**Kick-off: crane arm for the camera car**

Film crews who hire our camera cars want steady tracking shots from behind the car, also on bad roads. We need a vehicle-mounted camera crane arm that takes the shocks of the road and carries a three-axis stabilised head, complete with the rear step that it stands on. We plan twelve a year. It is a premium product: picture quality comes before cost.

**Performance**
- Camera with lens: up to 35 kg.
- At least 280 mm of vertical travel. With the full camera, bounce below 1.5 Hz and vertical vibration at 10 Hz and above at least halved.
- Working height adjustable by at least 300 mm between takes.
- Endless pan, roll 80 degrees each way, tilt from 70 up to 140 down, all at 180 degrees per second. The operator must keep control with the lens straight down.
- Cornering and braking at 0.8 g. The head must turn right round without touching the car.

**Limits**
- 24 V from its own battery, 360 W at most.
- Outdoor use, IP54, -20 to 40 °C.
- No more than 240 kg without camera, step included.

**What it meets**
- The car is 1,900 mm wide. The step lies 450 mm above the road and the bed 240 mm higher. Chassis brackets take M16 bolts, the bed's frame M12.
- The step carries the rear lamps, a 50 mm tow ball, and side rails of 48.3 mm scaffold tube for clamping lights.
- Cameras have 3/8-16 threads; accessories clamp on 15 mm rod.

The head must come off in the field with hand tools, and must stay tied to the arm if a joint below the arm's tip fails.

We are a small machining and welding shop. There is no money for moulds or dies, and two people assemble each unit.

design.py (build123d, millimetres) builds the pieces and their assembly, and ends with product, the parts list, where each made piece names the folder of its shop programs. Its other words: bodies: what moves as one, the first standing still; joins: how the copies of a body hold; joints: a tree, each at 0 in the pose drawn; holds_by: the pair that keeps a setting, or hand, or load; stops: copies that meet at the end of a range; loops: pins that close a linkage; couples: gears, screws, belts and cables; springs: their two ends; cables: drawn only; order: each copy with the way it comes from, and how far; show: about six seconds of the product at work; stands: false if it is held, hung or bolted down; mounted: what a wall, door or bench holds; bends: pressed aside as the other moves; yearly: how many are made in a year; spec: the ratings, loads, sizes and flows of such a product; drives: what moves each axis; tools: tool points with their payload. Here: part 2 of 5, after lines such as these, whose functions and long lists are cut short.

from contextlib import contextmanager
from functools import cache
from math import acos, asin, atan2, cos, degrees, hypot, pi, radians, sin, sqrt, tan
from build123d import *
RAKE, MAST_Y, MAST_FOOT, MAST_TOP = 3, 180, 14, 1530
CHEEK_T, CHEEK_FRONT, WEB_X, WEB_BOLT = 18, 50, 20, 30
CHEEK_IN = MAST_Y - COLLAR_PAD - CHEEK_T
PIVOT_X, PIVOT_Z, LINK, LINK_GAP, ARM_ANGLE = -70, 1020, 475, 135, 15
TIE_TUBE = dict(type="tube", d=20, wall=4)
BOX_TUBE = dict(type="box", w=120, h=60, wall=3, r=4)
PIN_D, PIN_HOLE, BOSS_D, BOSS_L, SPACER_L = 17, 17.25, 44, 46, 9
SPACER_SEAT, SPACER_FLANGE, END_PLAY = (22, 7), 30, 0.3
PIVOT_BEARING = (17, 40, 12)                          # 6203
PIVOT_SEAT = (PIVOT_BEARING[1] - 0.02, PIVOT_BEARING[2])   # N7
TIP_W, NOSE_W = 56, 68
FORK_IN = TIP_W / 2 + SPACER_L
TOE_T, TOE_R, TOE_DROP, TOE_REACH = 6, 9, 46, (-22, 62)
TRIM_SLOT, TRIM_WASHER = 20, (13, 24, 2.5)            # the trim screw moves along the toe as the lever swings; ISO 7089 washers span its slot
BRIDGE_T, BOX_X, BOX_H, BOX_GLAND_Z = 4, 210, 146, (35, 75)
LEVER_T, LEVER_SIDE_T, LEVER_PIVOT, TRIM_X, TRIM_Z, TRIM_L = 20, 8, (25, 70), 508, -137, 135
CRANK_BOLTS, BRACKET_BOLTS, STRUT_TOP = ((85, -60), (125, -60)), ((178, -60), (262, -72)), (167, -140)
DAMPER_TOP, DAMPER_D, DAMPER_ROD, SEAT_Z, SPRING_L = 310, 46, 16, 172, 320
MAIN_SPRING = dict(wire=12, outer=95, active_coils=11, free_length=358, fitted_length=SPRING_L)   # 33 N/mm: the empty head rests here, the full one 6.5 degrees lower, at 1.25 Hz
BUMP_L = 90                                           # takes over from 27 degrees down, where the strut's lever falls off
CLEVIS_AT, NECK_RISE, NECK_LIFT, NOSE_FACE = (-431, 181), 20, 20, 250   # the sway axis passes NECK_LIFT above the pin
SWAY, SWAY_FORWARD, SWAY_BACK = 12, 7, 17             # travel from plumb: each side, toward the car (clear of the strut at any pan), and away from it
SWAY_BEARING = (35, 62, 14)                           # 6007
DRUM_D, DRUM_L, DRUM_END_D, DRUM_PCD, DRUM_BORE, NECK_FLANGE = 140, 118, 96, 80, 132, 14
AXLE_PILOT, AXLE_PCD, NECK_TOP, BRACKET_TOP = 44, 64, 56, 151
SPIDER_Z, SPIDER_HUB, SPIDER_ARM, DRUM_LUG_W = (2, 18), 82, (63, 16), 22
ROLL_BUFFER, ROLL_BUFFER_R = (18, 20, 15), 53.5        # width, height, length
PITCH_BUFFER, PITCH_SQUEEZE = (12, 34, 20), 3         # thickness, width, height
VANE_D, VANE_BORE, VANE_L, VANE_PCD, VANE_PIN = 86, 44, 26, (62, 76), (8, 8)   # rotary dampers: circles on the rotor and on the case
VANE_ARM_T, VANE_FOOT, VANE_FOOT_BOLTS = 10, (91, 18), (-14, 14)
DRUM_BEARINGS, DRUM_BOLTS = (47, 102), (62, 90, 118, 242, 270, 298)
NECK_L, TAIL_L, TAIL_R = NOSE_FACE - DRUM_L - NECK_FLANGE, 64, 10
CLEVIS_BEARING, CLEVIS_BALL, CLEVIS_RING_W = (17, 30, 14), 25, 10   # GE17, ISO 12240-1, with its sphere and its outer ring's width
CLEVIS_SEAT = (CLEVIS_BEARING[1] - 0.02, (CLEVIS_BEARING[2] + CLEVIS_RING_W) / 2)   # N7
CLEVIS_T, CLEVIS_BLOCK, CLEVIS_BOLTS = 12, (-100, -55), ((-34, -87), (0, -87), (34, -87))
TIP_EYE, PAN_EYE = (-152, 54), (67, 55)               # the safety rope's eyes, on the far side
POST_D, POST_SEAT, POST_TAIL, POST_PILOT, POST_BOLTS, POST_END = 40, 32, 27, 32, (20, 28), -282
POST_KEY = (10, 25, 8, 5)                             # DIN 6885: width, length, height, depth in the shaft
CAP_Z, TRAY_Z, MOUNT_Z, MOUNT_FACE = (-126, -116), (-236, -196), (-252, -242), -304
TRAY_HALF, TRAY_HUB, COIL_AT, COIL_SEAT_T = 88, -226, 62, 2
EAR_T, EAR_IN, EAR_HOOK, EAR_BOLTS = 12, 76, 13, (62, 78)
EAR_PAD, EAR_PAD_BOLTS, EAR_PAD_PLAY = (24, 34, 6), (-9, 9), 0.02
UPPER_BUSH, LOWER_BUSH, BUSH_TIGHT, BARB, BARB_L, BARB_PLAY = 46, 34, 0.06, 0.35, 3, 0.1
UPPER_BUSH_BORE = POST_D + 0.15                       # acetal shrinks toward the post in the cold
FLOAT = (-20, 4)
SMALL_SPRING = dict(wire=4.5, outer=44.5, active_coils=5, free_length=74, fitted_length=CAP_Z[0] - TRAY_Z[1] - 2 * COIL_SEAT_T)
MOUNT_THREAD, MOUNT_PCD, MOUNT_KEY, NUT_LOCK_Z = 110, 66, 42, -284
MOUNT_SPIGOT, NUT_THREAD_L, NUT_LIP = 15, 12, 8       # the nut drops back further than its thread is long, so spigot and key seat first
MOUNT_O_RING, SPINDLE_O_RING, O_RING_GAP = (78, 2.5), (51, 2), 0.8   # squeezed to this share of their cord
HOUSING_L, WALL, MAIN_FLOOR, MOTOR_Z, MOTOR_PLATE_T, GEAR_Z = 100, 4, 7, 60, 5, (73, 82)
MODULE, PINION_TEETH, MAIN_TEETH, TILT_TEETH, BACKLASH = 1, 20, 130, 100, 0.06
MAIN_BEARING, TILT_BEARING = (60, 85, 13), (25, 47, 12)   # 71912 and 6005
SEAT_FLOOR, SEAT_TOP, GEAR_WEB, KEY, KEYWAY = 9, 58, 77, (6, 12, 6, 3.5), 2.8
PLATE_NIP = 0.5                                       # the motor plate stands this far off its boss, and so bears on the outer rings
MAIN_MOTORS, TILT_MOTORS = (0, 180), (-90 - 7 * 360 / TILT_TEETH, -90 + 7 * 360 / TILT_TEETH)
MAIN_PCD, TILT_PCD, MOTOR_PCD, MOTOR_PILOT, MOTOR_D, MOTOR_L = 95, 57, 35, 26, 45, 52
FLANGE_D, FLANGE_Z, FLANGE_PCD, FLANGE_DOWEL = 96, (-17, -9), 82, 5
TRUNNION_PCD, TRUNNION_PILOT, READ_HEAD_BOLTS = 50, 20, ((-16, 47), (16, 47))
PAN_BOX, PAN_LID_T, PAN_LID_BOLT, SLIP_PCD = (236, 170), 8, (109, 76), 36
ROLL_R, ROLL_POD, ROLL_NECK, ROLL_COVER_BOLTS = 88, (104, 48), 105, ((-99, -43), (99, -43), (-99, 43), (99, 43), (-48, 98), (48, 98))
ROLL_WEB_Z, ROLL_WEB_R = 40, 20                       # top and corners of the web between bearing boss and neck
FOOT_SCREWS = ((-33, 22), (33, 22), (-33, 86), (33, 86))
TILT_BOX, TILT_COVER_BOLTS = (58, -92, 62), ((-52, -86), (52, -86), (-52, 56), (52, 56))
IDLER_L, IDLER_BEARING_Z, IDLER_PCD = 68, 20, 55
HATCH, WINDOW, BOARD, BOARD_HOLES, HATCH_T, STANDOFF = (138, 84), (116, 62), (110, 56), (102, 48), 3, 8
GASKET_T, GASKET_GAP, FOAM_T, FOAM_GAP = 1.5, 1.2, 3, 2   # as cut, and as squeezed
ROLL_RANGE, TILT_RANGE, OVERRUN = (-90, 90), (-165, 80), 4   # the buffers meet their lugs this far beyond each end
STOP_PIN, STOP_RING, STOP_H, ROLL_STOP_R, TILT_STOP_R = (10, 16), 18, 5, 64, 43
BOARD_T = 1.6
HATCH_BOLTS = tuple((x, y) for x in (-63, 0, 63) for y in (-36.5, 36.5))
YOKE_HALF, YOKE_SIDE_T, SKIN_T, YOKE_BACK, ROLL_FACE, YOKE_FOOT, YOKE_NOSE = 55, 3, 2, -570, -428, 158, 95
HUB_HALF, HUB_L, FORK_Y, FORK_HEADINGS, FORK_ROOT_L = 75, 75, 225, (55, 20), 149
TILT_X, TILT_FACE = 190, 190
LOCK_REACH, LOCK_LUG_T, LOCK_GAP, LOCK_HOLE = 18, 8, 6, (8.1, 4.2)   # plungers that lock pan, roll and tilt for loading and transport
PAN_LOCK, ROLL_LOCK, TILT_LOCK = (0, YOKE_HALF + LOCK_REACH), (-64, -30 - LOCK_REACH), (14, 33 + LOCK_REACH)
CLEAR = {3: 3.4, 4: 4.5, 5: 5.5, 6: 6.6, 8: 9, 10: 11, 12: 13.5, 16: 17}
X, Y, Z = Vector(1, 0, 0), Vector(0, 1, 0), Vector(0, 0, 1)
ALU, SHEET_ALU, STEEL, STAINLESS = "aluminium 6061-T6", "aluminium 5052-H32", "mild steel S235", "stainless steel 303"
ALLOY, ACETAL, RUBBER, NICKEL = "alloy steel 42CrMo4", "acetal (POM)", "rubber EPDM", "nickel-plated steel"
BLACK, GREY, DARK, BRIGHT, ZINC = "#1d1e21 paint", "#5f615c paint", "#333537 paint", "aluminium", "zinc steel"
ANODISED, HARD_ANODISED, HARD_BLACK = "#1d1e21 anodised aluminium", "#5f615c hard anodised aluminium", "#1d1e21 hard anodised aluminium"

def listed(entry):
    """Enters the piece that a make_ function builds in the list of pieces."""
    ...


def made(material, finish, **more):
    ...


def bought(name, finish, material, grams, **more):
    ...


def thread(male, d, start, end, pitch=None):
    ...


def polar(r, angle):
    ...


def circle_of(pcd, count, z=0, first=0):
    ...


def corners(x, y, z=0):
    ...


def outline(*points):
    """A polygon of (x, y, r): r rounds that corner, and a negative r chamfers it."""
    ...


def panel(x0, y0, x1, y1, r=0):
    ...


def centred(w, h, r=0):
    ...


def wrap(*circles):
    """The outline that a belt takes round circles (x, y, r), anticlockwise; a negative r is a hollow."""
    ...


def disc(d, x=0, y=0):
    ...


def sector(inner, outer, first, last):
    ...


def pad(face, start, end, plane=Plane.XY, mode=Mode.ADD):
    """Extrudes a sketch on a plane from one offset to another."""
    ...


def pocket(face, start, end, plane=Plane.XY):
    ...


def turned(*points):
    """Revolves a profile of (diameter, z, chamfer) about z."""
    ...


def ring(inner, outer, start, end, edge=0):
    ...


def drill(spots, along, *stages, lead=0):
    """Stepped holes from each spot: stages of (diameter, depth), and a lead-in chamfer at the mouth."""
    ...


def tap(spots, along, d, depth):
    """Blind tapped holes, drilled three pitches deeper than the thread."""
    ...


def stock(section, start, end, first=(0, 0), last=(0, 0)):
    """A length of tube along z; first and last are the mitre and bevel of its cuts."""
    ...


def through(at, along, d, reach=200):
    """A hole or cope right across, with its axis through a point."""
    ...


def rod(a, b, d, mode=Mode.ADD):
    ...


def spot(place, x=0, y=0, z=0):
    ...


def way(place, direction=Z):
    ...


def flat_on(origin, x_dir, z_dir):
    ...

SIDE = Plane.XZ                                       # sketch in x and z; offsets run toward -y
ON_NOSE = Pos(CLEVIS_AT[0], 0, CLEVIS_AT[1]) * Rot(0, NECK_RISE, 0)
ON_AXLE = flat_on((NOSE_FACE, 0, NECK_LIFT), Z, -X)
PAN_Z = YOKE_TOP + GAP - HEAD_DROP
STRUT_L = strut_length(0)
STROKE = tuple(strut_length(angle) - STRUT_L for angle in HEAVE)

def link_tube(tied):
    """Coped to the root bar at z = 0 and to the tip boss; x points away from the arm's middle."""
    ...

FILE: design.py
@made(ALU, BLACK)
def make_upper_link_tube():
    return link_tube(False)


@made(ALU, BLACK)
def make_lower_link_tube():
    return link_tube(True)


@made(ALU, BLACK)
def make_link_tie():
    with BuildPart() as tie:
        stock(TIE_TUBE, -100, 100)
    return tie.part


@made(SHEET_ALU, BLACK)
def make_link_toe():
    """A channel under the tip pin, to which the trim screw is locked; z is the link's up."""
    out, low = FORK_IN, -TOE_DROP
    with BuildPart() as toe:
        pad(outline((-out, 0), (-out, low, TOE_R + TOE_T), (out, low, TOE_R + TOE_T), (out, 0), (out - TOE_T, 0), (out - TOE_T, low + TOE_T, TOE_R),
                    (TOE_T - out, low + TOE_T, TOE_R), (TOE_T - out, 0)), *TOE_REACH, Plane.YZ)
        pad(outline((TOE_REACH[0], low - 1), (TOE_REACH[1], low - 1), (TOE_REACH[1], -20), (26, 0, 10), (TOE_REACH[0], 0, 3)), -out, out, SIDE, Mode.INTERSECT)
        through((0, 0, 0), Y, SPACER_FLANGE + 1)
        pocket(Pos(TRIM_X - LINK, 0) * centred(TRIM_SLOT, CLEAR[12], CLEAR[12] / 2), low, low + TOE_T)
    return toe.part


@made(ALU, BLACK)
def make_lever_lug():
    with BuildPart() as lug:
        pad(wrap((0, 0, 19), (*LEVER_PIVOT, 18)), -LEVER_T / 2, LEVER_T / 2)
        through((0, 0, 0), Z, BOSS_D)
        through((*LEVER_PIVOT, 0), Z, 10.2)
    return lug.part


@made(ALU, BLACK)
def make_lever_crank():
    with BuildPart() as crank:
        pad(wrap((*LEVER_PIVOT, 17), (*CRANK_BOLTS[0], 21), (*CRANK_BOLTS[1], 18), (118, -28, -12)), 0, LEVER_SIDE_T)
        drill([(x, y, 0) for x, y in (LEVER_PIVOT, *CRANK_BOLTS)], Z, (10.5, LEVER_SIDE_T))
    return crank.part


@made(ALU, BLACK, threads=[thread(False, 12, (TRIM_X, TRIM_Z, 0), (TRIM_X, TRIM_Z + 30, 0))])
def make_lever_beam():
    with BuildPart() as beam:
        pad(outline((62, -78, 12), (150, -80), (300, -100, 60), (470, TRIM_Z + 12, 20), (490, TRIM_Z), (524, TRIM_Z, 6), (524, -107, 6), (490, -107, 20), (440, -86, 80),
                    (335, -60, 60), (185, -16, 15), (150, -42, 12), (62, -42, 12)), -LEVER_T / 2, LEVER_T / 2)
        drill([(x, y, -LEVER_T / 2) for x, y in CRANK_BOLTS + BRACKET_BOLTS], Z, (10.5, LEVER_T))
        drill([(TRIM_X, TRIM_Z, 0)], Y, (12, 31))
    return beam.part


@made(ALU, GREY)
def make_strut_bracket():
    with BuildPart() as bracket:
        pad(outline((152, -42, 8), (284, -56, 8), (284, -102, 8), (238, -166, 8), (145, -160, 18)), 0, LEVER_SIDE_T)
        drill([(x, y, 0) for x, y in BRACKET_BOLTS], Z, (10.5, LEVER_SIDE_T))
        drill([(*STRUT_TOP, 0)], Z, (12.5, LEVER_SIDE_T))
    return bracket.part


@bought("star knob screw M12 x 135, DIN 6336", "black plastic", STEEL, 145, threads=[thread(True, 12, 0, -TRIM_L)])
def make_trim_screw():
    with BuildPart() as screw:
        turned((0, -TRIM_L), (12, -TRIM_L, 1), (12, 0), (20, 0), (20, 8), (40, 12), (40, 22, 2), (0, 22))
        drill(circle_of(50, 6, 23), -Z, (16, 16))
    return screw.part


@listed({"bought": "ISO7089 M12", "finish": "stainless steel"})
def make_trim_washer():
    return spacer(*TRIM_WASHER, 0)


def pivot_pin(grip):
    """The head bears at z = 0; the M16 nut closes the grip."""
    with BuildPart() as pin:
        turned((0, -grip - 23), (16, -grip - 23, 1.3), (16, 4 - grip), (PIN_D - 0.03, 5.5 - grip), (PIN_D - 0.03, 0), (24, 0), (24, 9, 1), (0, 9))
        for side in (-1, 1):
            pocket(panel(side * 11, -13, side * 13, 13), 3, 10)
    return pin.part


PIN_GRIPS = 2 * (CHEEK_IN + CHEEK_T), 2 * (FORK_IN + BOSS_L), 2 * (FORK_IN + CLEVIS_T)


def pin_thread(grip):
    return [thread(True, 16, 2 - grip, -grip - 23)]


@made(STAINLESS, "stainless steel", threads=pin_thread(PIN_GRIPS[0]))
def make_root_pin():
    return pivot_pin(PIN_GRIPS[0])


@made(STAINLESS, "stainless steel", threads=pin_thread(PIN_GRIPS[1]))
def make_tip_pin():
    return pivot_pin(PIN_GRIPS[1])


@made(STAINLESS, "stainless steel", threads=pin_thread(PIN_GRIPS[2]))
def make_clevis_pin():
    return pivot_pin(PIN_GRIPS[2])


def spacer(inner, outer, length, edge=0.3):
    with BuildPart() as tube:
        ring(inner, outer, 0, length, edge)
    return tube.part


def ribbed_spacer(inner, outer, length, core):
    """Its rib holds the inner spacer, of diameter core, on the axis until the shaft is in."""
    with BuildPart() as tube:
        turned((inner, 0, 0.3), (outer, 0, 0.3), (outer, length, 0.3), (inner, length, 0.3), (inner, length / 2 + 3), (core + 0.8, length / 2 + 3, 0.5), (core + 0.8, length / 2 - 3, 0.5), (inner, length / 2 - 3))
    return tube.part


@made(STAINLESS, "stainless steel")
def make_pivot_spacer():
    """Pressed into a boss or cheek; its nose bears on the inner ring."""
    spigot, end = SPACER_SEAT[0] + 0.05, 1 - SPACER_SEAT[1]
    with BuildPart() as bush:
        turned((PIN_D, end, 0.8), (spigot, end, 0.5), (spigot, 0), (SPACER_FLANGE, 0), (SPACER_FLANGE, SPACER_L - 3, 0.5), (24, SPACER_L - 3), (24, SPACER_L), (PIN_D, SPACER_L, 0.5))
    return bush.part


@made(STAINLESS, "stainless steel")
def make_pivot_sleeve():
    return spacer(PIN_HOLE, 24, TIP_W - 2 * PIVOT_BEARING[2], 0.5)


@made(ALU, BRIGHT)
def make_pivot_shoulder():
    return ribbed_spacer(34, PIVOT_SEAT[0] - 0.08, TIP_W - 2 * PIVOT_BEARING[2], 24)


@made(STAINLESS, "stainless steel")
def make_clevis_sleeve():
    return spacer(PIN_HOLE, 24, TIP_W - 2 * CLEVIS_BEARING[2], 0.5)


# ---------------------------------------------------------------- strut
DAMPER = "coil-over damper, 46 body, 136 stroke, M52 x 1.5 sleeve, with rebound buffer"
ROD_SHOULDER = SEAT_Z + SPRING_L + 2
PISTON_TOP = DAMPER_TOP - 20 - STROKE[1]


@bought(DAMPER, "#8c2a24 paint", STEEL, 1300, threads=[thread(True, 52, 120, 230, 1.5)])
def make_damper_body():
    with BuildPart() as body:
        turned((0, 12), (19, 12), (19, 55), (DAMPER_D, 55, 5), (DAMPER_D, 120), (52, 120), (52, 230, 1), (DAMPER_D, 230), (DAMPER_D, DAMPER_TOP, 2), (DAMPER_ROD + 0.1, DAMPER_TOP),
               (DAMPER_ROD + 0.1, DAMPER_TOP - 20), (40, DAMPER_TOP - 20), (40, 70), (0, 70))
        rod((0, -9.8, 0), (0, 9.8, 0), 40)
        through((0, 0, 0), Y, 12.1)
    return body.part


@bought(DAMPER, "chrome", STEEL, 450, threads=[thread(True, 12, ROD_SHOULDER + 4, ROD_SHOULDER + 28)])
def make_damper_rod():
    with BuildPart() as shaft:
        turned((0, PISTON_TOP - 20), (39.9, PISTON_TOP - 20), (39.9, PISTON_TOP), (DAMPER_ROD, PISTON_TOP), (DAMPER_ROD, ROD_SHOULDER), (12, ROD_SHOULDER), (12, ROD_SHOULDER + 28, 1), (0, ROD_SHOULDER + 28))
    return shaft.part


ROD_END_L = STRUT_L - ROD_SHOULDER - 10


@bought("rod end M12 female, 12 eye", ZINC, STEEL, 130, threads=[thread(False, 12, -ROD_END_L, 24 - ROD_END_L)])
def make_rod_end():
    with BuildPart() as end:
        turned((12, -ROD_END_L), (22, -ROD_END_L), (22, 12 - ROD_END_L), (18, 14 - ROD_END_L), (18, -12), (0, -12), (0, 24 - ROD_END_L), (12, 24 - ROD_END_L))
        rod((0, -9.8, 0), (0, 9.8, 0), 36)
        through((0, 0, 0), Y, 12.1)
    return end.part


@bought("progressive bump rubber 90 long for a 16 rod", "black rubber", "rubber NR", 120)
def make_bump_rubber():
    low = ROD_SHOULDER - BUMP_L
    with BuildPart() as rubber:
        turned((DAMPER_ROD - 0.4, low), (32, low), (44, low + 24), (36, low + 32), (46, low + 50), (46, ROD_SHOULDER), (DAMPER_ROD - 0.4, ROD_SHOULDER))
    return rubber.part


SPRING_PILOT = MAIN_SPRING["outer"] - 2 * MAIN_SPRING["wire"] - 1


@made(ALU, ANODISED, threads=[thread(False, 52, -12, 10, 1.5)])
def make_lower_spring_seat():
    with BuildPart() as seat:
        turned((52, -12), (72, -12), (100, -5), (100, 0, 0.5), (SPRING_PILOT, 0), (SPRING_PILOT, 10, 1), (52, 10))
        drill(circle_of(88, 6, 0), -Z, (6.5, 12))     # for a pin spanner
    return seat.part


@made(ALU, ANODISED, threads=[thread(False, 52, 0, 10, 1.5)])
def make_seat_lock_ring():
    with BuildPart() as lock:
        turned((52, 0), (76, 0, 0.5), (76, 10, 0.5), (52, 10))
        drill(circle_of(66, 6), Z, (5, 10))           # for a pin spanner
    return lock.part


@made(ALU, ANODISED)
def make_upper_spring_seat():
    with BuildPart() as seat:
        turned((12.2, 2), (60, 2), (60, -10), (SPRING_PILOT, -10, 1), (SPRING_PILOT, 0), (110, 0, 0.5), (110, 7, 1), (50, 12), (12.2, 12))
    return seat.part


def coil(spring):
    return spacer(spring["outer"] - 2 * spring["wire"], spring["outer"], spring["fitted_length"], 0)


@made("spring steel", BLACK)
def make_main_spring():
    return coil(MAIN_SPRING)


# ---------------------------------------------------------------- boards, hatches and the power box
@made(SHEET_ALU, BLACK)
def make_board_hatch():
    with BuildPart() as hatch:
        pad(centred(*HATCH, 6), 0, HATCH_T)
        drill([(x, y, 0) for x, y in HATCH_BOLTS], Z, (3.6, HATCH_T))
        drill(corners(BOARD_HOLES[0] / 2, BOARD_HOLES[1] / 2), Z, (4.2, HATCH_T))
    return hatch.part


@made(RUBBER, "black rubber")
def make_hatch_gasket():
    with BuildPart() as gasket:
        pad(centred(*HATCH, 6), 0, GASKET_T)
        pocket(centred(*WINDOW, 5), 0, GASKET_T)
        drill([(x, y, 0) for x, y in HATCH_BOLTS], Z, (3.6, GASKET_T))
    return gasket.part


@bought("thermal gap pad 6 mm, 3 W/mK", "#8a8f99 rubber", "silicone", 30)
def make_thermal_pad():
    with BuildPart() as gap:
        pad(centred(70, 24), 0, STANDOFF - HATCH_T + 1)
    return gap.part


def bare_board():
    with BuildPart() as board:
        pad(centred(*BOARD, 3), 0, BOARD_T)
        drill(corners(BOARD_HOLES[0] / 2, BOARD_HOLES[1] / 2), Z, (3.2, BOARD_T))
    return board.part


@made("FR4", "green")
def make_driver_board():
    return bare_board()


@made("FR4", "green")
def make_control_board():
    return bare_board()


@made("FR4", "green")
def make_power_board():
    return bare_board()


def hatch_opening(place, wall):
    """The window and tapped holes under a hatch; place lies on the outer face, with z inward."""
    pocket(centred(*WINDOW, 5), 0, wall, Plane(place))
    drill([spot(place, x, y) for x, y in HATCH_BOLTS], way(place), (3, wall))


ON_BOX = flat_on((0, -BOX_TUBE["h"] / 2, BOX_H / 2), Z, Y)
ON_PAN_BOX = flat_on((0, PAN_BOX[1] / 2, 46), X, -Y)


@made(ALU, BLACK)
def make_link_bridge():
    with BuildPart() as bridge:
        pad(outline((BOX_X - 70, -92, 6), (BOX_X + 70, -82, 6), (BOX_X + 70, 82, 6), (BOX_X - 70, 92, 6)), 0, BRIDGE_T)
        drill([(BOX_X - 45, 0, 0)], Z, (4, BRIDGE_T))  # drain
    return bridge.part


@made(ALU, BLACK)
def make_power_box():
    with BuildPart() as box:
        stock(BOX_TUBE, 0, BOX_H)
        hatch_opening(ON_BOX, BOX_TUBE["wall"])
        for side, z in zip((-1, 1), BOX_GLAND_Z):
            drill([(0, 8, z)], X * side, (16.5, BOX_TUBE["w"]))
    return box.part


@made(ALU, BLACK)
def make_power_box_lid():
    with BuildPart() as lid:
        pad(centred(BOX_TUBE["w"] + 12, BOX_TUBE["h"] + 12, 8), 0, BRIDGE_T)
        drill([(-36, 10, 0)], Z, (16, BRIDGE_T))
    return lid.part


@bought("emergency stop button 16 mm, latching, 2 NC, 30 V 1 A", "#b5271d plastic", "PC", 20, threads=[thread(True, 16, 0, -10, 1.5)])
def make_stop_button():
    with BuildPart() as button:
        turned((0, -26), (14, -26), (14, -10), (16, -10), (16, 0), (21, 0), (21, 4), (13, 4), (13, 10), (28, 12), (28, 19, 3), (0, 19))
    return button.part


@bought("keyed circular socket M16 with plug, 6 poles and 2 coax, 30 V 16 A, IP67", "black plastic", "brass C360", 60, threads=[thread(True, 16, 0, -10, 1.5)])
def make_loom_socket():
    with BuildPart() as socket:
        turned((9, -10), (16, -10), (16, 0), (21, 0), (21, 4), (18, 4), (18, 7), (21, 7), (21, 17), (14, 28), (9, 28))
    return socket.part


SADDLE_H = 9


@bought("bonded cable saddle with tie, for an 8 cable", "black plastic", "PA6", 4)
def make_cable_saddle():
    with BuildPart() as saddle:
        pad(centred(20, 24, 2), 0, 2)
        pad(outline((-6.5, 1), (6.5, 1), (6.5, SADDLE_H + 6.5, 6), (-6.5, SADDLE_H + 6.5, 6)), -2.5, 2.5, Plane.YZ)
        through((0, 0, SADDLE_H), X, 8.4)
    return saddle.part


# ---------------------------------------------------------------- tip and sway joints
def pivot_seats(x, z):
    """One bore for a pair of 6203 bearings; a bonded sleeve between them is their shoulder."""
    for side in (-1, 1):
        drill([(x, side * TIP_W / 2, z)], Y * -side, (PIVOT_SEAT[0], TIP_W / 2), lead=0.5)


@made(ALU, GREY)
def make_tip_bracket():
    face = ON_NOSE * ON_AXLE
    top, bottom, seam = spot(face, 40), spot(face, -62), -118
    with BuildPart() as bracket:
        pad(wrap((0, 0, 27), (8, 44, -16), (8, LINK_GAP - 44, -16), (0, LINK_GAP, 27), (-34, BRACKET_TOP + 16, -16), (seam, BRACKET_TOP - 1, 1), (seam, 19, 1)), -TIP_W / 2, TIP_W / 2, SIDE)
        pad(outline((seam, 18), (seam, BRACKET_TOP), (top.X, top.Z), (bottom.X, bottom.Z, 3), (-184, 30, 20)), -NOSE_W / 2, NOSE_W / 2, SIDE)
        for side in (-1, 1):
            pocket(outline((-110, 96, 8.5), (-40, 96, 8.5), (-40, 143, 8.5), (-110, 143, 8.5)), side * 4, side * TIP_W, SIDE)
            pocket(outline((-110, 25, 8.5), (-40, -2, 8.5), (-40, 88, 8.5), (-110, 88, 8.5)), side * 4, side * TIP_W, SIDE)
        for z in (0, LINK_GAP):
            pivot_seats(0, z)
        drill([face.position], -way(face), (AXLE_PILOT, 56), lead=0.5)
        tap([spot(face, *p) for p in circle_of(AXLE_PCD, 4, first=45)], -way(face), 8, 20)
        drill([spot(face, *p) for p in circle_of(VANE_PCD[0], 2)], -way(face), (10, 16))
        tap([(TIP_EYE[0], NOSE_W / 2, TIP_EYE[1])], -Y, 8, 15)
    return bracket.part


AXLE_SEAT_END = DRUM_BEARINGS[1] + SWAY_BEARING[2] - 3
AXLE_END, DRUM_FLOOR, VANE_FLOOR = AXLE_SEAT_END + 12, SPIDER_Z[1] + 2, SPIDER_Z[1] + VANE_L + 0.3


@made(SHEET_ALU, BLACK)
def make_drum_cover():
    """Lies under the axle's flange, and keeps spray and fingers off the buffers."""
    with BuildPart() as cover:
        pad(disc(DRUM_D), 0, SPIDER_Z[0])
        drill([(0, 0, 0)], Z, (AXLE_PILOT + 0.3, SPIDER_Z[0]))
        drill(circle_of(AXLE_PCD, 4, first=45), Z, (CLEAR[8], SPIDER_Z[0]))
        drill(circle_of(VANE_PCD[0], 2), Z, (10.5, SPIDER_Z[0]))
    return cover.part


def axle_blank():
    d, (low, top), flange = SWAY_BEARING[0], SPIDER_Z, 2 * SPIDER_ARM[0] + 3
    with BuildPart() as blank:
        turned((18, -8), (AXLE_PILOT - 0.05, -8, 0.5), (AXLE_PILOT - 0.05, low), (flange, low), (flange, top), (VANE_BORE - 1, top), (VANE_BORE - 1, DRUM_BEARINGS[0]), (d, DRUM_BEARINGS[0]),
               (d, AXLE_SEAT_END, 0.5), (30, AXLE_SEAT_END), (30, AXLE_END, 1), (18, AXLE_END))
    return blank.part


@made(ALLOY, NICKEL, threads=[thread(True, 30, AXLE_SEAT_END + 2.5, AXLE_END, 1.5)])
def make_sway_axle():
    """Its flange is a spider, with a buffer on each side of its four arms."""
    reach, width = SPIDER_ARM
    with BuildPart() as axle:
        add(axle_blank())
        with BuildSketch() as spider:
            Circle(SPIDER_HUB / 2)
            Rectangle(2 * reach, width)
            Rectangle(width, 2 * reach)
            fillet([v for v in spider.vertices() if hypot(v.X, v.Y) < reach], 5.5)
        pad(spider.sketch, -10, AXLE_END + 1, mode=Mode.INTERSECT)
        drill(circle_of(AXLE_PCD, 4, SPIDER_Z[1], 45), -Z, (14, 8.5), (CLEAR[8], SPIDER_Z[1]))
        drill(circle_of(VANE_PCD[0], 2, SPIDER_Z[1]), -Z, (10.1, SPIDER_Z[1]))
        drill(circle_of(VANE_PCD[0], 2, SPIDER_Z[1], 90), -Z, (VANE_PIN[0], SPIDER_Z[1]))
    return axle.part


@bought("polyurethane D buffer 18 x 20, 15 long, 90 Shore A", "#b08d3a rubber", "rubber PU", 6)
def make_roll_buffer():
    """Meets its lug 4.5 degrees from plumb; four of them give about 1000 N m at the end of the sway."""
    width, height, length = ROLL_BUFFER
    with BuildPart() as rubber:
        pad(outline((-width / 2, 0), (width / 2, 0), (width / 2, height, width / 2), (-width / 2, height, width / 2)), -length / 2, length / 2)
    return rubber.part


VANE_DAMPER = "hollow-shaft rotary vane damper 86 x 26, 60 degrees, adjustable to 400 N m s/rad, relief at 250 N m"


def vane_face(pcd, z, out):
    """Two drive pins, and two tapped holes between them."""
    for p in circle_of(pcd, 2, z, 90):
        rod(p, Vector(p) + out * VANE_PIN[1], VANE_PIN[0] - 0.15)
    drill(circle_of(pcd, 2, z), -out, (6, 10))


def vane_threads(pcd, start, end):
    return [thread(False, 6, (x, y, start), (x, y, end)) for x, y, _ in circle_of(pcd, 2)]


@bought(VANE_DAMPER, "blackened steel", STEEL, 300, threads=vane_threads(VANE_PCD[0], 0, 10))
def make_sway_damper_rotor():
    with BuildPart() as rotor:
        turned((VANE_BORE, 0), (74, 0), (74, 12), (54, 12), (54, VANE_L - 1), (VANE_BORE, VANE_L - 1))
        vane_face(VANE_PCD[0], 0, -Z)
    return rotor.part


@bought(VANE_DAMPER, "blackened steel", STEEL, 400, threads=vane_threads(VANE_PCD[1], VANE_L, VANE_L - 10))
def make_sway_damper_case():
    with BuildPart() as case:
        turned((74.1, 1), (VANE_D, 1, 1), (VANE_D, VANE_L, 0.5), (54.1, VANE_L), (54.1, 12.1), (74.1, 12.1))
        vane_face(VANE_PCD[1], VANE_L, Z)
    return case.part


def drum_blank():
    seat, well, lugs = SWAY_BEARING[1], VANE_D + 1, SPIDER_Z[0] + 1
    with BuildPart() as blank:
        turned((well, lugs, 0.5), (DRUM_D, lugs, 1), (DRUM_D, 34), (DRUM_END_D, 64), (DRUM_END_D, DRUM_L, 0.5), (seat, DRUM_L, 0.5), (seat, DRUM_BEARINGS[0]), (56, DRUM_BEARINGS[0]), (56, VANE_FLOOR), (well, VANE_FLOOR))
    return blank.part


@made(ALU, BLACK)
def make_sway_drum():
    """Four lugs stand between the axle's buffers, and the roll damper lies in the well behind them."""
    with BuildPart() as drum:
        add(drum_blank())
        with BuildSketch() as bays:
            Circle(DRUM_BORE / 2)
            for angle in (45, 135):
                Rectangle(DRUM_D, DRUM_LUG_W, rotation=angle, mode=Mode.SUBTRACT)
            fillet([v for v in bays.vertices() if hypot(v.X, v.Y) > VANE_D / 2 and abs(v.Y) > 1], 4.2)
        pocket(bays.sketch, 0, DRUM_FLOOR)
        tap([(*polar(DRUM_PCD / 2, a), DRUM_L) for a in DRUM_BOLTS], -Z, 8, 19)
        drill(circle_of(DRUM_PCD, 2, DRUM_L), -Z, (8, 14))
        drill(circle_of(VANE_PCD[1], 2, VANE_FLOOR, 90), Z, (VANE_PIN[0], VANE_PIN[1] + 0.5))
    return drum.part


SWAY_SPREAD = DRUM_BEARINGS[1] - DRUM_BEARINGS[0] - SWAY_BEARING[2]


@made(STAINLESS, "stainless steel")
def make_sway_inner_spacer():
    return spacer(SWAY_BEARING[0] + 0.2, 42, SWAY_SPREAD)


@made(ALU, BRIGHT)
def make_sway_outer_spacer():
    return ribbed_spacer(56, SWAY_BEARING[1] - 0.1, SWAY_SPREAD, 42)


@made(ALU, GREY)
def make_neck():
    """Its flange is centred in the drum by a spigot, and takes the roll buffers' torque on two dowels."""
    tail, flange, back = polar(TAIL_L, NECK_RISE + RAKE - 90), Plane(ON_AXLE), DRUM_L + NECK_FLANGE
    spigot, under, end = DRUM_BEARINGS[1] + SWAY_BEARING[2], NECK_LIFT - 32, NECK_L + NECK_FLANGE
    with BuildPart() as neck:
        pad(wrap((NECK_L - 2, under + 2, 2), (NECK_L - 2, NECK_TOP - 2, 2), (62, NECK_TOP - 58, 58), (0, 0, 36), (-5, -47, -10.5), (*tail, TAIL_R), (39.5, -33, -10.5), (72, under - 14, -14)), -TIP_W / 2, TIP_W / 2, SIDE)
        pad(outline((NECK_L - 20, under), (NECK_L, under, 10.5), (NECK_L, under - 20), (end, under - 20), (end, NECK_TOP + 20), (NECK_L, NECK_TOP + 20), (NECK_L, NECK_TOP, 10.5), (NECK_L - 20, NECK_TOP)), -TIP_W / 2, TIP_W / 2, SIDE)
        pad(disc(DRUM_END_D + 10), DRUM_L, back, flange)
        pocket(Face(disc(2 * DRUM_END_D).outer_wire(), [disc(DRUM_END_D).outer_wire()]), DRUM_L, back + 15, flange)
        pad(disc(SWAY_BEARING[1] - 0.05), spigot, DRUM_L, flange)
        pocket(disc(54), spigot, AXLE_END + 1.5, flange)
        drill([spot(ON_AXLE, *polar(DRUM_PCD / 2, a), DRUM_L) for a in DRUM_BOLTS], -X, (CLEAR[8], NECK_FLANGE))
        drill([spot(ON_AXLE, *p) for p in circle_of(DRUM_PCD, 2, DRUM_L)], -X, (8.1, 11))
        for side in (-1, 1):
            drill([(0, side * TIP_W / 2, 0)], Y * -side, CLEVIS_SEAT, (CLEVIS_BALL, TIP_W / 2), lead=0.5)
        tap([(VANE_FOOT[0], TIP_W / 2, VANE_FOOT[1] + z) for z in VANE_FOOT_BOLTS], -Y, 8, 20)
    return neck.part


VANE_REACH = SPACER_L + CLEVIS_T + VANE_L


@made(ALU, GREY)
def make_damper_arm():
    """Holds the pitch damper's case to the neck; z points from the case's back to the neck."""
    x, y = VANE_FOOT
    with BuildPart() as arm:
        pad(wrap((0, 0, VANE_D / 2 + 4), (x + 6, y - 18, 6), (x + 6, y + 18, 6)), -VANE_ARM_T, 0)
        pad(Pos(x, y) * centred(24, 48, 6), 0, VANE_REACH)
        drill([(x, y + offset, -VANE_ARM_T) for offset in VANE_FOOT_BOLTS], Z, (14, 13), (8.5, VANE_ARM_T + VANE_REACH))
        drill([(0, 0, 0)], -Z, (VANE_BORE, VANE_ARM_T))
        drill(circle_of(VANE_PCD[1], 2), -Z, (CLEAR[6], VANE_ARM_T))
        drill(circle_of(VANE_PCD[1], 2, first=90), -Z, (VANE_PIN[0], VANE_ARM_T))
    return arm.part


def clevis_cheek(damped):
    """z points to the neck."""
    with BuildPart() as cheek:
        pad(wrap((0, 0, 43), (-92, -40, -40), (-61, CLEVIS_BLOCK[0] + 4, 4), (61, CLEVIS_BLOCK[0] + 4, 4), (92, -40, -40)), 0, CLEVIS_T)
        drill([(0, 0, CLEVIS_T)], -Z, SPACER_SEAT, (PIN_HOLE, CLEVIS_T), lead=0.5)
        drill([(x, y, 0) for x, y in CLEVIS_BOLTS], Z, (8.5, CLEVIS_T))
        if damped:
            drill(circle_of(VANE_PCD[0], 2), Z, (CLEAR[6], CLEVIS_T))
            drill(circle_of(VANE_PCD[0], 2, first=90), Z, (VANE_PIN[0], CLEVIS_T))
    return cheek.part


@made(ALU, GREY)
def make_clevis_cheek():
    return clevis_cheek(False)


@made(ALU, GREY)
def make_damper_cheek():
    return clevis_cheek(True)


TAIL_STOPS = [side * (TAIL_L * sin(radians(angle)) + TAIL_R) for side, angle in ((-1, SWAY_FORWARD), (1, SWAY_BACK))]
TAIL_FLOOR = -TAIL_L - TAIL_R - 2


@made(ALU, GREY)
def make_clevis_block():
    """The neck's tail squeezes a buffer at each end of its pocket, with about 600 N m before it reaches the wall."""
    (low, top), sunk = CLEVIS_BLOCK, PITCH_BUFFER[0] - PITCH_SQUEEZE
    with BuildPart() as block:
        pad(centred(96, 2 * FORK_IN, 3), low, top)
        pocket(panel(TAIL_STOPS[0], -34, TAIL_STOPS[1], 34, 5.5), TAIL_FLOOR, top)
        pocket(panel(TAIL_STOPS[0] - sunk, -22, TAIL_STOPS[1] + sunk, 22, 4.2), TAIL_FLOOR, top)
        for side in (-1, 1):
            tap([(x, side * FORK_IN, z) for x, z in CLEVIS_BOLTS], Y * -side, 8, 15)
        tap(corners(*POST_BOLTS, low), Z, 8, 15)
        drill([(0, 0, low)], Z, (POST_PILOT, 5), lead=0.5)
        drill([(48, 26, TAIL_FLOOR + 2.5)], -X, (4, 22))   # drain
    return block.part


@bought("polyurethane buffer pad 12 x 34 x 20, 95 Shore A", "#b08d3a rubber", "rubber PU", 10)
def make_pitch_buffer():
    with BuildPart() as rubber:
        pad(centred(*PITCH_BUFFER[:2]), 0, PITCH_BUFFER[2])
    return rubber.part


# ---------------------------------------------------------------- isolator
def keyway(d, z, size=KEY):
    """The seat of a DIN 6885 key on +x."""
    pocket(Pos(0, z) * centred(size[0], size[1], size[0] / 2), d / 2 - size[3], d, Plane.YZ)


def keyway_top(d, size=KEY):
    return d / 2 + size[2] - size[3] + 0.3


def hub_keyway(d, start, end, size=KEY):
    pocket(panel(0, -size[0] / 2, keyway_top(d, size), size[0] / 2), start, end)


POST_FLANGE = CLEVIS_BLOCK[0] - 8
POST_KEY_Z = TRAY_Z[1] - 14
ON_TRAY = [Rot(0, 0, 90 * k) * flat_on((TRAY_HALF, side * ((EAR_T + EAR_PAD[0]) / 2 + EAR_PAD_PLAY), sum(TRAY_Z) / 2), Y, X) for k in range(4) for side in (-1, 1)]


@made(ALLOY, NICKEL, threads=[thread(True, 30, TRAY_HUB + 0.5, TRAY_HUB - 9, 1.5)])
def make_isolator_post():
    top, shank, seat, tail = CLEVIS_BLOCK[0], POST_D - 0.1, POST_SEAT - 0.03, POST_TAIL - 0.1
    with BuildPart() as post:
        turned((22, top + 4), (POST_PILOT - 0.05, top + 4, 0.5), (POST_PILOT - 0.05, top), (84, top, 0.5), (84, POST_FLANGE, 0.5), (shank, POST_FLANGE, 1.5), (shank, TRAY_Z[1], 0.5), (seat, TRAY_Z[1]), (seat, TRAY_HUB + 2.5, 0.5),
               (30, TRAY_HUB + 2.5), (30, TRAY_HUB - 9, 1), (tail, TRAY_HUB - 9), (tail, POST_END, 1), (0, POST_END), (0, top - 70), (22, top - 70))
        drill(corners(*POST_BOLTS, top), -Z, (CLEAR[8], 8))
        keyway(POST_SEAT, POST_KEY_Z, POST_KEY)
    return post.part


@made(ALU, HARD_ANODISED)
def make_isolator_tray():
    h, notch = TRAY_HALF, EAR_T / 2 + 1
    side = [(h, -h, 26), (h, -notch, 1), (EAR_IN - 6, -notch, 5.5), (EAR_IN - 6, notch, 5.5), (h, notch, 1)]
    with BuildPart() as tray:
        pad(outline(*[(*polar(hypot(x, y), degrees(atan2(y, x)) + 90 * k), r) for k in range(4) for x, y, r in side]), *TRAY_Z)
        pocket(centred(130, 130, 26), TRAY_Z[0], TRAY_HUB)
        pocket(Face(centred(130, 130, 26).outer_wire(), [disc(56).outer_wire()]), TRAY_HUB, TRAY_Z[1] - 12)
        for x, y, _ in corners(COIL_AT, COIL_AT):
            drill([(x, y, TRAY_Z[1])], -Z, (16, 10), (6, 45), lead=0.5)
        drill([(0, 0, TRAY_Z[1])], -Z, (POST_SEAT, TRAY_Z[1] - TRAY_HUB), lead=0.5)
        hub_keyway(POST_SEAT, TRAY_HUB, TRAY_Z[1], POST_KEY)
        for place in ON_TRAY:
            tap([spot(place, y=y) for y in EAR_PAD_BOLTS], -way(place), 5, 12)
    return tray.part


@made(ACETAL, "black plastic")
def make_ear_pad():
    """Pushed up to its ear in oversize holes and then screwed down, so that the pan drive reacts without play."""
    with BuildPart() as slide:
        pad(centred(*EAR_PAD[:2], 2), 0, EAR_PAD[2])
        drill([(0, y, 0) for y in EAR_PAD_BOLTS], Z, (6, EAR_PAD[2]))
    return slide.part


@made(ALU, ANODISED)
def make_isolator_cap():
    with BuildPart() as cap:
        pad(centred(2 * TRAY_HALF, 2 * TRAY_HALF, 26), *CAP_Z)
        drill([(0, 0, CAP_Z[1])], -Z, (UPPER_BUSH + 2, BARB_L + 1), (UPPER_BUSH, 10))
        drill(corners(COIL_AT, COIL_AT, CAP_Z[0]), Z, (16, 10))
        drill(corners(*POST_BOLTS, CAP_Z[1]), -Z, (15, 5), (6, 10))   # room for the post's screws, with drains
        drill([p for r in EAR_BOLTS for p in circle_of(2 * r, 4, CAP_Z[0])], Z, (5, 10))
    return cap.part

@made(ALU, HARD_ANODISED)
def make_isolator_ear():
    """Hooks over the cap and under the mount plate; x is the radius."""
    top, low, out, tip = CAP_Z[1], MOUNT_Z[0], TRAY_HALF + 0.5, MOUNT_THREAD / 2 + 0.5
    with BuildPart() as ear:
        pad(outline((tip, top), (tip, top + EAR_HOOK, 2), (98, top + EAR_HOOK, 6), (108, -129, 6), (130, -129, 8), (145, -212, 8), (106, -236, 10), (96, low - EAR_HOOK, 6), (tip, low - EAR_HOOK, 2), (tip, low),
                    (out - 4, low), (out - 4, MOUNT_Z[1] + 3), (EAR_IN, MOUNT_Z[1] + 3), (EAR_IN, -170, 3), (out + 4, -160, 6), (out + 4, top - 14), (out, top - 12), (out, top)), -EAR_T / 2, EAR_T / 2)
        drill([(r, top + EAR_HOOK, 0) for r in EAR_BOLTS], -Y, (CLEAR[5], EAR_HOOK))
        drill([(r, low - EAR_HOOK, 0) for r in EAR_BOLTS], Y, (CLEAR[5], EAR_HOOK))
    return ear.part


@made(ALU, ANODISED, threads=[thread(True, MOUNT_THREAD, MOUNT_FACE, MOUNT_FACE + 38, 2)])
def make_mount_plate():
    """The flat keyed face on which the head hangs."""
    with BuildPart() as plate:
        turned((LOWER_BUSH, MOUNT_Z[1], 0.5), (168, MOUNT_Z[1], 0.5), (168, MOUNT_Z[0], 0.5), (MOUNT_THREAD, MOUNT_Z[0]), (MOUNT_THREAD, MOUNT_FACE, 1.5), (70, MOUNT_FACE, 0.5), (70, MOUNT_Z[1] - LOWER_SEAT_L), (LOWER_BUSH, MOUNT_Z[1] - LOWER_SEAT_L))
        drill([p for r in EAR_BOLTS for p in circle_of(2 * r, 4, MOUNT_Z[1])], -Z, (5, 10))
        drill([(MOUNT_KEY + 3, 0, MOUNT_FACE)], Z, (8.1, MOUNT_SPIGOT + 1), lead=0.5)
    return plate.part


def barbed_bush(bore, seat, length, flange, flange_l):
    """The flange lies under z = 0; a barb with a lead-in snaps out behind the seat."""
    tight, end = seat + BUSH_TIGHT, length + BARB_PLAY
    with BuildPart() as bush:
        turned((bore, -flange_l, 0.5), (flange, -flange_l, 0.5), (flange, 0), (tight, 0), (tight, end), (seat + 2 * BARB, end), (seat + 2 * BARB, end + 0.8), (seat - 0.6, length + BARB_L), (bore, length + BARB_L, 0.5))
    return bush.part


UPPER_SEAT_L, LOWER_SEAT_L = CAP_Z[1] - CAP_Z[0] - BARB_L - 1, 18


@made(ACETAL, "black plastic")
def make_upper_guide_bush():
    return barbed_bush(UPPER_BUSH_BORE, UPPER_BUSH, UPPER_SEAT_L, 58, 20)


@made(ACETAL, "black plastic")
def make_lower_guide_bush():
    return barbed_bush(POST_TAIL + 0.05, LOWER_BUSH, LOWER_SEAT_L, 42, 2)


@made(ACETAL, "black plastic")
def make_spring_guide():
    """The spring stands on its flange, and so keeps it in its hole."""
    with BuildPart() as guide:
        turned((6, -9), (16.08, -9, 0.5), (16.08, 0), (46, 0), (46, COIL_SEAT_T), (34, COIL_SEAT_T), (34, 12, 2), (6, 12))
    return guide.part


@made(RUBBER, "black rubber")
def make_rebound_ring():
    return spacer(POST_D + 3, 55, 4, 0)


@bought("rubber buffer sleeve 40 x 56 x 30", "black rubber", "rubber NR", 42)
def make_isolator_buffer():
    return spacer(POST_D - 0.8, 56, CAP_Z[0] - 20 + FLOAT[0] - TRAY_Z[1], 0)


@made("stainless steel 304", "#8a8c88 steel")
def make_isolator_spring():
    return coil(SMALL_SPRING)


LID_TOP = PAN_Z + HOUSING_L + PAN_LID_T


@made(ALU, ANODISED, threads=[thread(False, MOUNT_THREAD, MOUNT_FACE, MOUNT_FACE + NUT_THREAD_L, 2)])
def make_hand_nut():
    lip, start = MOUNT_FACE - 10 - NUT_LIP, MOUNT_FACE + NUT_THREAD_L
    with BuildPart() as nut:
        turned((MOUNT_THREAD, start), (MOUNT_THREAD + 1, start), (MOUNT_THREAD + 1, -272, 1), (136, -272, 2), (136, -300), (122, lip, 1), (85, lip, 0.5),
               (85, MOUNT_FACE - 10), (105, MOUNT_FACE - 10), (105, MOUNT_FACE - 3), (MOUNT_THREAD, MOUNT_FACE - 3))
        drill(circle_of(152, 12, -270, 15), -Z, (26, 60))
        drill([(68, 0, NUT_LOCK_Z)], -X, (6, 15))
    return nut.part


@bought("set screw M6 x 12 with a nylon tip", "stainless steel", "stainless steel 304", 2, threads=[thread(True, 6, 0, -12)])
def make_nut_lock_screw():
    return make_set_screw(6, 12)


@made(ALU, ANODISED)
def make_head_mount():
    """Closed on top, so that no rain reaches the slip ring."""
    spigot, step, top = MOUNT_O_RING[0], LID_TOP + O_RING_GAP * MOUNT_O_RING[1], MOUNT_FACE + MOUNT_SPIGOT
    with BuildPart() as mount:
        turned((0, top - 4), (0, top), (69.9, top, 2), (69.9, MOUNT_FACE), (104, MOUNT_FACE, 0.5), (104, MOUNT_FACE - 10, 0.5), (84, MOUNT_FACE - 10), (84, step), (spigot, step), (spigot, LID_TOP, 0.3), (52, LID_TOP), (52, top - 4))
        tap(circle_of(MOUNT_PCD, 6, LID_TOP, 30), Z, 6, 14)
        drill([(MOUNT_KEY + 3, 0, MOUNT_FACE)], -Z, (8, 8))
    return mount.part


# ---------------------------------------------------------------- drives: two servos on one gear
def centre_distance(count):
    return MODULE * (count + PINION_TEETH) / 2


def drive_room(room, bearing, seal, boss, screws, floor=MAIN_FLOOR):
    """Hollows a housing round its bearing boss, and bores the boss; the floor carries the boss's moment."""
    top = MOTOR_Z - PLATE_NIP
    pocket(room, top, HOUSING_L)
    pocket(Face(room.outer_wire(), [disc(boss).outer_wire()]), floor, top)
    drill([(0, 0, top)], -Z, (bearing[1], top - SEAT_FLOOR), (seal, top), lead=0.5)
    tap([(x, y, top) for x, y, _ in screws], -Z, 4, 9)


def cover_posts(shape, screws, d, depth):
    """The rim is cut down for a foam seal, which runs inside the screws; the cover sits on the posts that are left."""
    pocket(shape, HOUSING_L - FOAM_GAP, HOUSING_L)
    for x, y, *_ in screws:
        pad(disc(2 * d, x, y), HOUSING_L - FOAM_GAP, HOUSING_L)
    tap([(x, y, HOUSING_L) for x, y, *_ in screws], -Z, d, depth)


def gasket(outer, inner, t, holes=()):
    with BuildPart() as sheet:
        pad(outer, 0, t)
        pocket(inner, 0, t)
        for x, y, d in holes:
            through((x, y, 0), Z, d)
    return sheet.part


MAIN_SCREWS, TILT_SCREWS = [(*polar(MAIN_PCD / 2, a), 0) for a in (40, 140, 220, 270, 320)], [(*polar(TILT_PCD / 2, a), 0) for a in (0, 50, 130, 180, 270)]
MAIN_BOSS, TILT_BOSS, MAIN_SEAL, TILT_SEAL = 104, 66, (68, 80, 7), (32, 42, 7)
PAN_SOCKET = (-PAN_BOX[0] / 2, 30, 84)


def pan_room():
    return centred(PAN_BOX[0] - 2 * WALL, PAN_BOX[1] - 2 * WALL, 40)


@made(ALU, BLACK)
def make_pan_housing():
    with BuildPart() as housing:
        pad(centred(*PAN_BOX, -8), 0, HOUSING_L)
        drive_room(pan_room(), MAIN_BEARING, MAIN_SEAL[1], MAIN_BOSS, MAIN_SCREWS)
        cover_posts(centred(*PAN_BOX), corners(*PAN_LID_BOLT), 6, 15)
        hatch_opening(ON_PAN_BOX, WALL + 2)
        drill([PAN_SOCKET], X, (16, WALL + 2))
        drill([(PAN_BOX[0] / 2, *PAN_EYE)], -X, (8, 20))
        drill(circle_of(2 * PAN_LOCK[1], 4), Z, LOCK_HOLE)
    return housing.part


@made("foam", "black foam")
def make_pan_gasket():
    return gasket(centred(*PAN_BOX, 46), pan_room(), FOAM_T)


@made(ALU, BLACK)
def make_pan_lid():
    with BuildPart() as lid:
        pad(centred(*PAN_BOX, -8), 0, PAN_LID_T)
        drill(corners(*PAN_LID_BOLT), Z, (CLEAR[6], PAN_LID_T))
        drill(circle_of(MOUNT_PCD, 6, 0, 30), Z, (CLEAR[6], PAN_LID_T))
        drill(circle_of(SLIP_PCD, 3, 0, 60), Z, (3, PAN_LID_T))
        drill([(0, 0, 0)], Z, (25.5, PAN_LID_T))
    return lid.part


def roll_outline(inset, r, hollow, neck=True):
    """The round housing with a motor pod on each side and the neck on top."""
    with BuildSketch() as shape:
        Circle(ROLL_R - inset)
        Rectangle(2 * (ROLL_POD[0] - inset), 2 * (ROLL_POD[1] - inset))
        if neck:
            Rectangle(2 * (YOKE_HALF - inset), ROLL_NECK - inset, align=(Align.CENTER, Align.MIN))
        on_rim = lambda v: abs(hypot(v.X, v.Y) - ROLL_R + inset) < 0.01
        fillet([v for v in shape.vertices() if on_rim(v) and abs(v.X) > 1 and abs(v.Y) > 1], hollow)
        fillet([v for v in shape.vertices() if abs(abs(v.X) - ROLL_POD[0] + inset) < 0.01], r)
    return shape.sketch.face()


def stop_angle(r):
    """From the end of a range to the face of its lug."""
    return OVERRUN + degrees(asin(STOP_RING / 2 / r))


@made(RUBBER, "black rubber")
def make_stop_ring():
    return spacer(STOP_PIN[0], STOP_RING, STOP_H, 0)


@made(ALU, BLACK)
def make_roll_housing():
    """A web under the cable way leads the fork's moment from the bearing boss into the neck."""
    half, pod = MAIN_BOSS / 2, ROLL_POD[1] - WALL
    with BuildSketch() as web:
        add(outline((half, 0), (half, pod, ROLL_WEB_R), (ROLL_R, pod), (ROLL_R, ROLL_R), (-ROLL_R, ROLL_R), (-ROLL_R, pod), (-half, pod, ROLL_WEB_R), (-half, 0)))
        Circle(ROLL_R - 1, mode=Mode.INTERSECT)
        Circle(half - 1, mode=Mode.SUBTRACT)
    with BuildPart() as housing:
        pad(roll_outline(0, 5, 11), 0, HOUSING_L)
        drive_room(roll_outline(WALL, 24, 4, neck=False), MAIN_BEARING, MAIN_SEAL[1], MAIN_BOSS, MAIN_SCREWS)
        pad(web.sketch.face(), MAIN_FLOOR, ROLL_WEB_Z)
        pocket(centred(300, 300), HOUSING_L - FOAM_GAP, HOUSING_L)
        tap([(x, y, HOUSING_L - FOAM_GAP) for x, y in ROLL_COVER_BOLTS], -Z, 4, 11 - FOAM_GAP)
        for side, end in zip((-1, 1), ROLL_RANGE):    # stop lugs
            face = end + side * stop_angle(ROLL_STOP_R)
            pad(sector(ROLL_STOP_R - STOP_RING / 2, ROLL_STOP_R + STOP_RING / 2, *sorted((face, face + side * 22))), -STOP_H, 0)
        drill([(*ROLL_LOCK, 0)], Z, LOCK_HOLE)
        tap([(x, ROLL_NECK, z) for x, z in FOOT_SCREWS], -Y, 8, 18)
        pocket(panel(-15, ROLL_WEB_Z + 2, 15, 80, 8.5), -ROLL_NECK, WALL + 4 - ROLL_R, SIDE)
    return housing.part


@made("foam", "black foam")
def make_roll_gasket():
    return gasket(roll_outline(0, 28, 2), roll_outline(WALL, 24, 4, neck=False), FOAM_T, [(x, y, 8.6) for x, y in ROLL_COVER_BOLTS[4:]])


SNOUT, SNOUT_BOLT = 52, 9


@made("PA12", BLACK)
def make_roll_cover():
    """A dome with a snout, and a duct that leads the harness from the neck to the spindle."""
    with BuildPart() as cover:
        pad(roll_outline(0, 5, 11), 0, 4)
        revolve(SIDE * outline((0, 2), (85, 2), (81, 13, 8), (44, 24, 20), (30, 36, 8), (28, SNOUT, 2), (0, SNOUT)), Axis.Z)
        pad(outline((-16, 8, 6), (16, 8, 6), (42, 72, 20), (42, ROLL_NECK - 2, 12), (-42, ROLL_NECK - 2, 12), (-42, 72, 20)), 1, 45)
        revolve(SIDE * outline((0, -1), (82, -1), (78.5, 10.5, 6), (42, 21, 20), (26.5, 35, 8), (25, 43), (0, 43)), Axis.Z, mode=Mode.SUBTRACT)
        pocket(outline((-12, 6, 4), (12, 6, 4), (39, 72, 17), (39, 84, 4), (-39, 84, 4), (-39, 72, 17)), -1, 42)
        pocket(panel(-39, 70, 39, ROLL_NECK - 5, 9), 4.5, 41.5)
        for x, y in ROLL_COVER_BOLTS:    # posts that set the foam seal's squeeze
            pad(disc(8, x, y), -FOAM_GAP, 0)
        drill([(x, y, -FOAM_GAP) for x, y in ROLL_COVER_BOLTS], Z, (4.8, 4 + FOAM_GAP))
        drill([(x, 0, SNOUT) for x in (-SNOUT_BOLT, SNOUT_BOLT)], -Z, (2.3, 8.2))
    return cover.part


@made(ALU, BRIGHT)
def make_snout_disc():
    with BuildPart() as plate:
        pad(disc(46), 0, 3)
        drill([(x, 0, 0) for x in (-SNOUT_BOLT, SNOUT_BOLT)], Z, (CLEAR[3], 3))
    return plate.part


def tilt_outline(inset, r):
    return panel(inset - TILT_BOX[0], TILT_BOX[1] + inset, TILT_BOX[0] - inset, TILT_BOX[2] - inset, r)


@made(ALU, BLACK)
def make_tilt_housing():
    with BuildPart() as housing:
        pad(tilt_outline(0, 4), 0, HOUSING_L)
        drive_room(tilt_outline(WALL, 26), TILT_BEARING, TILT_SEAL[1], TILT_BOSS, TILT_SCREWS, WALL)
        cover_posts(tilt_outline(0, 0), TILT_COVER_BOLTS, 4, 11)
        drill([(TILT_BOX[0], 0, FORK_Y - TILT_FACE)], -X, (25, WALL + 1))
    return housing.part


@made("foam", "black foam")
def make_tilt_gasket():
    return gasket(tilt_outline(0, 31), tilt_outline(WALL, 26), FOAM_T)


@made(SHEET_ALU, BLACK)
def make_tilt_cover():
    with BuildPart() as cover:
        pad(tilt_outline(0, 4), 0, HATCH_T)
        drill([(x, y, 0) for x, y in TILT_COVER_BOLTS], Z, (CLEAR[4], HATCH_T))
    return cover.part


def motor_places(count, angles):
    return [Rot(0, 0, a) * Pos(centre_distance(count), 0, 0) for a in angles]


def motor_plate(shape, bearing, hole, screws, motors):
    """Its spigot centres it in the boss and clamps the outer rings."""
    with BuildPart() as plate:
        pad(shape, 0, MOTOR_PLATE_T)
        pad(disc(bearing[1] - 0.05), SEAT_TOP - MOTOR_Z, 0)
        through((0, 0, 0), Z, hole)
        drill(screws, Z, (CLEAR[4], MOTOR_PLATE_T))
        drill([(x, y, 0) for x, y in READ_HEAD_BOLTS], Z, (3, MOTOR_PLATE_T))
        for motor in motors:
            drill([motor.position], Z, (MOTOR_PILOT, MOTOR_PLATE_T), lead=0.3)
            drill([spot(motor, *p) for p in circle_of(MOTOR_PCD, 4, first=45)], Z, (CLEAR[4], MOTOR_PLATE_T))
    return plate.part


@made(ALU, BRIGHT)
def make_main_motor_plate():
    r = centre_distance(MAIN_TEETH)
    return motor_plate(wrap((r, 0, 23), (0, 2, 54), (-r, 0, 23), (0, -2, 53)), MAIN_BEARING, 78, MAIN_SCREWS, motor_places(MAIN_TEETH, MAIN_MOTORS))


@made(ALU, BRIGHT)
def make_tilt_motor_plate():
    motors = motor_places(TILT_TEETH, TILT_MOTORS)
    feet = [(m.position.X, m.position.Y, 23) for m in motors]
    return motor_plate(wrap(*feet, (0, 0, 35), (16, 47, 7), (-16, 47, 7), (-0.5, 0, 35)), TILT_BEARING, 41, TILT_SCREWS, motors)


SEAT_END, SPINDLE_END, KEY_Z = GEAR_WEB - 3.5, 86, 66


@made(ALLOY, NICKEL, threads=[thread(True, 55, SEAT_END + 3, SPINDLE_END, 1.5)])
def make_main_spindle():
    d, (low, top), (inside, cord) = MAIN_BEARING[0], FLANGE_Z, SPINDLE_O_RING
    with BuildPart() as spindle:
        turned((46, low + O_RING_GAP * cord, 0.5), (inside + 2 * cord, low + O_RING_GAP * cord), (inside + 2 * cord, low, 0.3), (FLANGE_D - 0.05, low, 0.5), (FLANGE_D - 0.05, top, 0.5), (MAIN_SEAL[0], top), (MAIN_SEAL[0], SEAT_FLOOR, 0.8), (d, SEAT_FLOOR), (d, SEAT_END, 0.5),
               (55, SEAT_END), (55, SPINDLE_END, 1), (46, SPINDLE_END, 1))
        drill(circle_of(FLANGE_PCD, 8, low, 22.5), Z, (CLEAR[6], top - low))
        drill([(FLANGE_PCD / 2, 0, low)], Z, (FLANGE_DOWEL + 0.2, top - low))
        keyway(d, KEY_Z)
    return spindle.part


def spindle_seat(place, gap, cable_way):
    """The recess that centres a main spindle's flange; place is the drive's frame."""
    down, floor = -way(place), FLANGE_Z[0]
    drill([spot(place, z=-gap)], down, (FLANGE_D, -gap - floor), (46, cable_way), lead=0.5)
    tap([spot(place, *p) for p in circle_of(FLANGE_PCD, 8, floor, 22.5)], down, 6, 12)
    drill([spot(place, FLANGE_PCD / 2, 0, floor)], down, (FLANGE_DOWEL, 9))


def trunnion_flange():
    drill(circle_of(TRUNNION_PCD, 4, -6, 45), Z, (5, 5))


TRUNNION_ROOT = ((12, -9, 0.5), (TRUNNION_PILOT - 0.05, -9, 0.5), (TRUNNION_PILOT - 0.05, -6), (64, -6, 0.5), (64, -1, 0.5), (TILT_SEAL[0], -1))


@made(ALLOY, NICKEL, threads=[thread(True, 20, SEAT_END + 2.5, SPINDLE_END, 1)])
def make_tilt_spindle():
    d = TILT_BEARING[0]
    with BuildPart() as spindle:
        turned(*TRUNNION_ROOT, (TILT_SEAL[0], SEAT_FLOOR, 0.8), (d, SEAT_FLOOR), (d, SEAT_END, 0.5), (20, SEAT_END), (20, SPINDLE_END, 0.7), (12, SPINDLE_END, 1))
        trunnion_flange()
        keyway(d, KEY_Z)
    return spindle.part


IDLER_NUT_Z = IDLER_BEARING_Z + TILT_BEARING[2]


@made(ALLOY, NICKEL, threads=[thread(True, 20, IDLER_NUT_Z - 0.5, IDLER_NUT_Z + 10, 1)])
def make_idler_trunnion():
    d = TILT_BEARING[0]
    with BuildPart() as trunnion:
        turned(*TRUNNION_ROOT, (TILT_SEAL[0], IDLER_BEARING_Z, 0.8), (d, IDLER_BEARING_Z), (d, IDLER_NUT_Z - 2.5, 0.5), (20, IDLER_NUT_Z - 2.5), (20, IDLER_NUT_Z + 10, 0.7), (12, IDLER_NUT_Z + 10, 1))
        trunnion_flange()
    return trunnion.part


def spread(bearing):
    return SEAT_TOP - SEAT_FLOOR - 2 * bearing[2]


@made(STAINLESS, "stainless steel")
def make_main_inner_spacer():
    return spacer(MAIN_BEARING[0] + 0.2, 67, spread(MAIN_BEARING))


@made(STAINLESS, "stainless steel")
def make_main_outer_spacer():
    return ribbed_spacer(79, MAIN_BEARING[1] - 0.1, spread(MAIN_BEARING), 67)


@made(STAINLESS, "stainless steel")
def make_tilt_inner_spacer():
    return spacer(TILT_BEARING[0] + 0.2, 31, spread(TILT_BEARING))


@made(STAINLESS, "stainless steel")
def make_tilt_outer_spacer():
    return ribbed_spacer(41, TILT_BEARING[1] - 0.1, spread(TILT_BEARING), 31)


ENCODER_RING = (76, 90, 2.5)
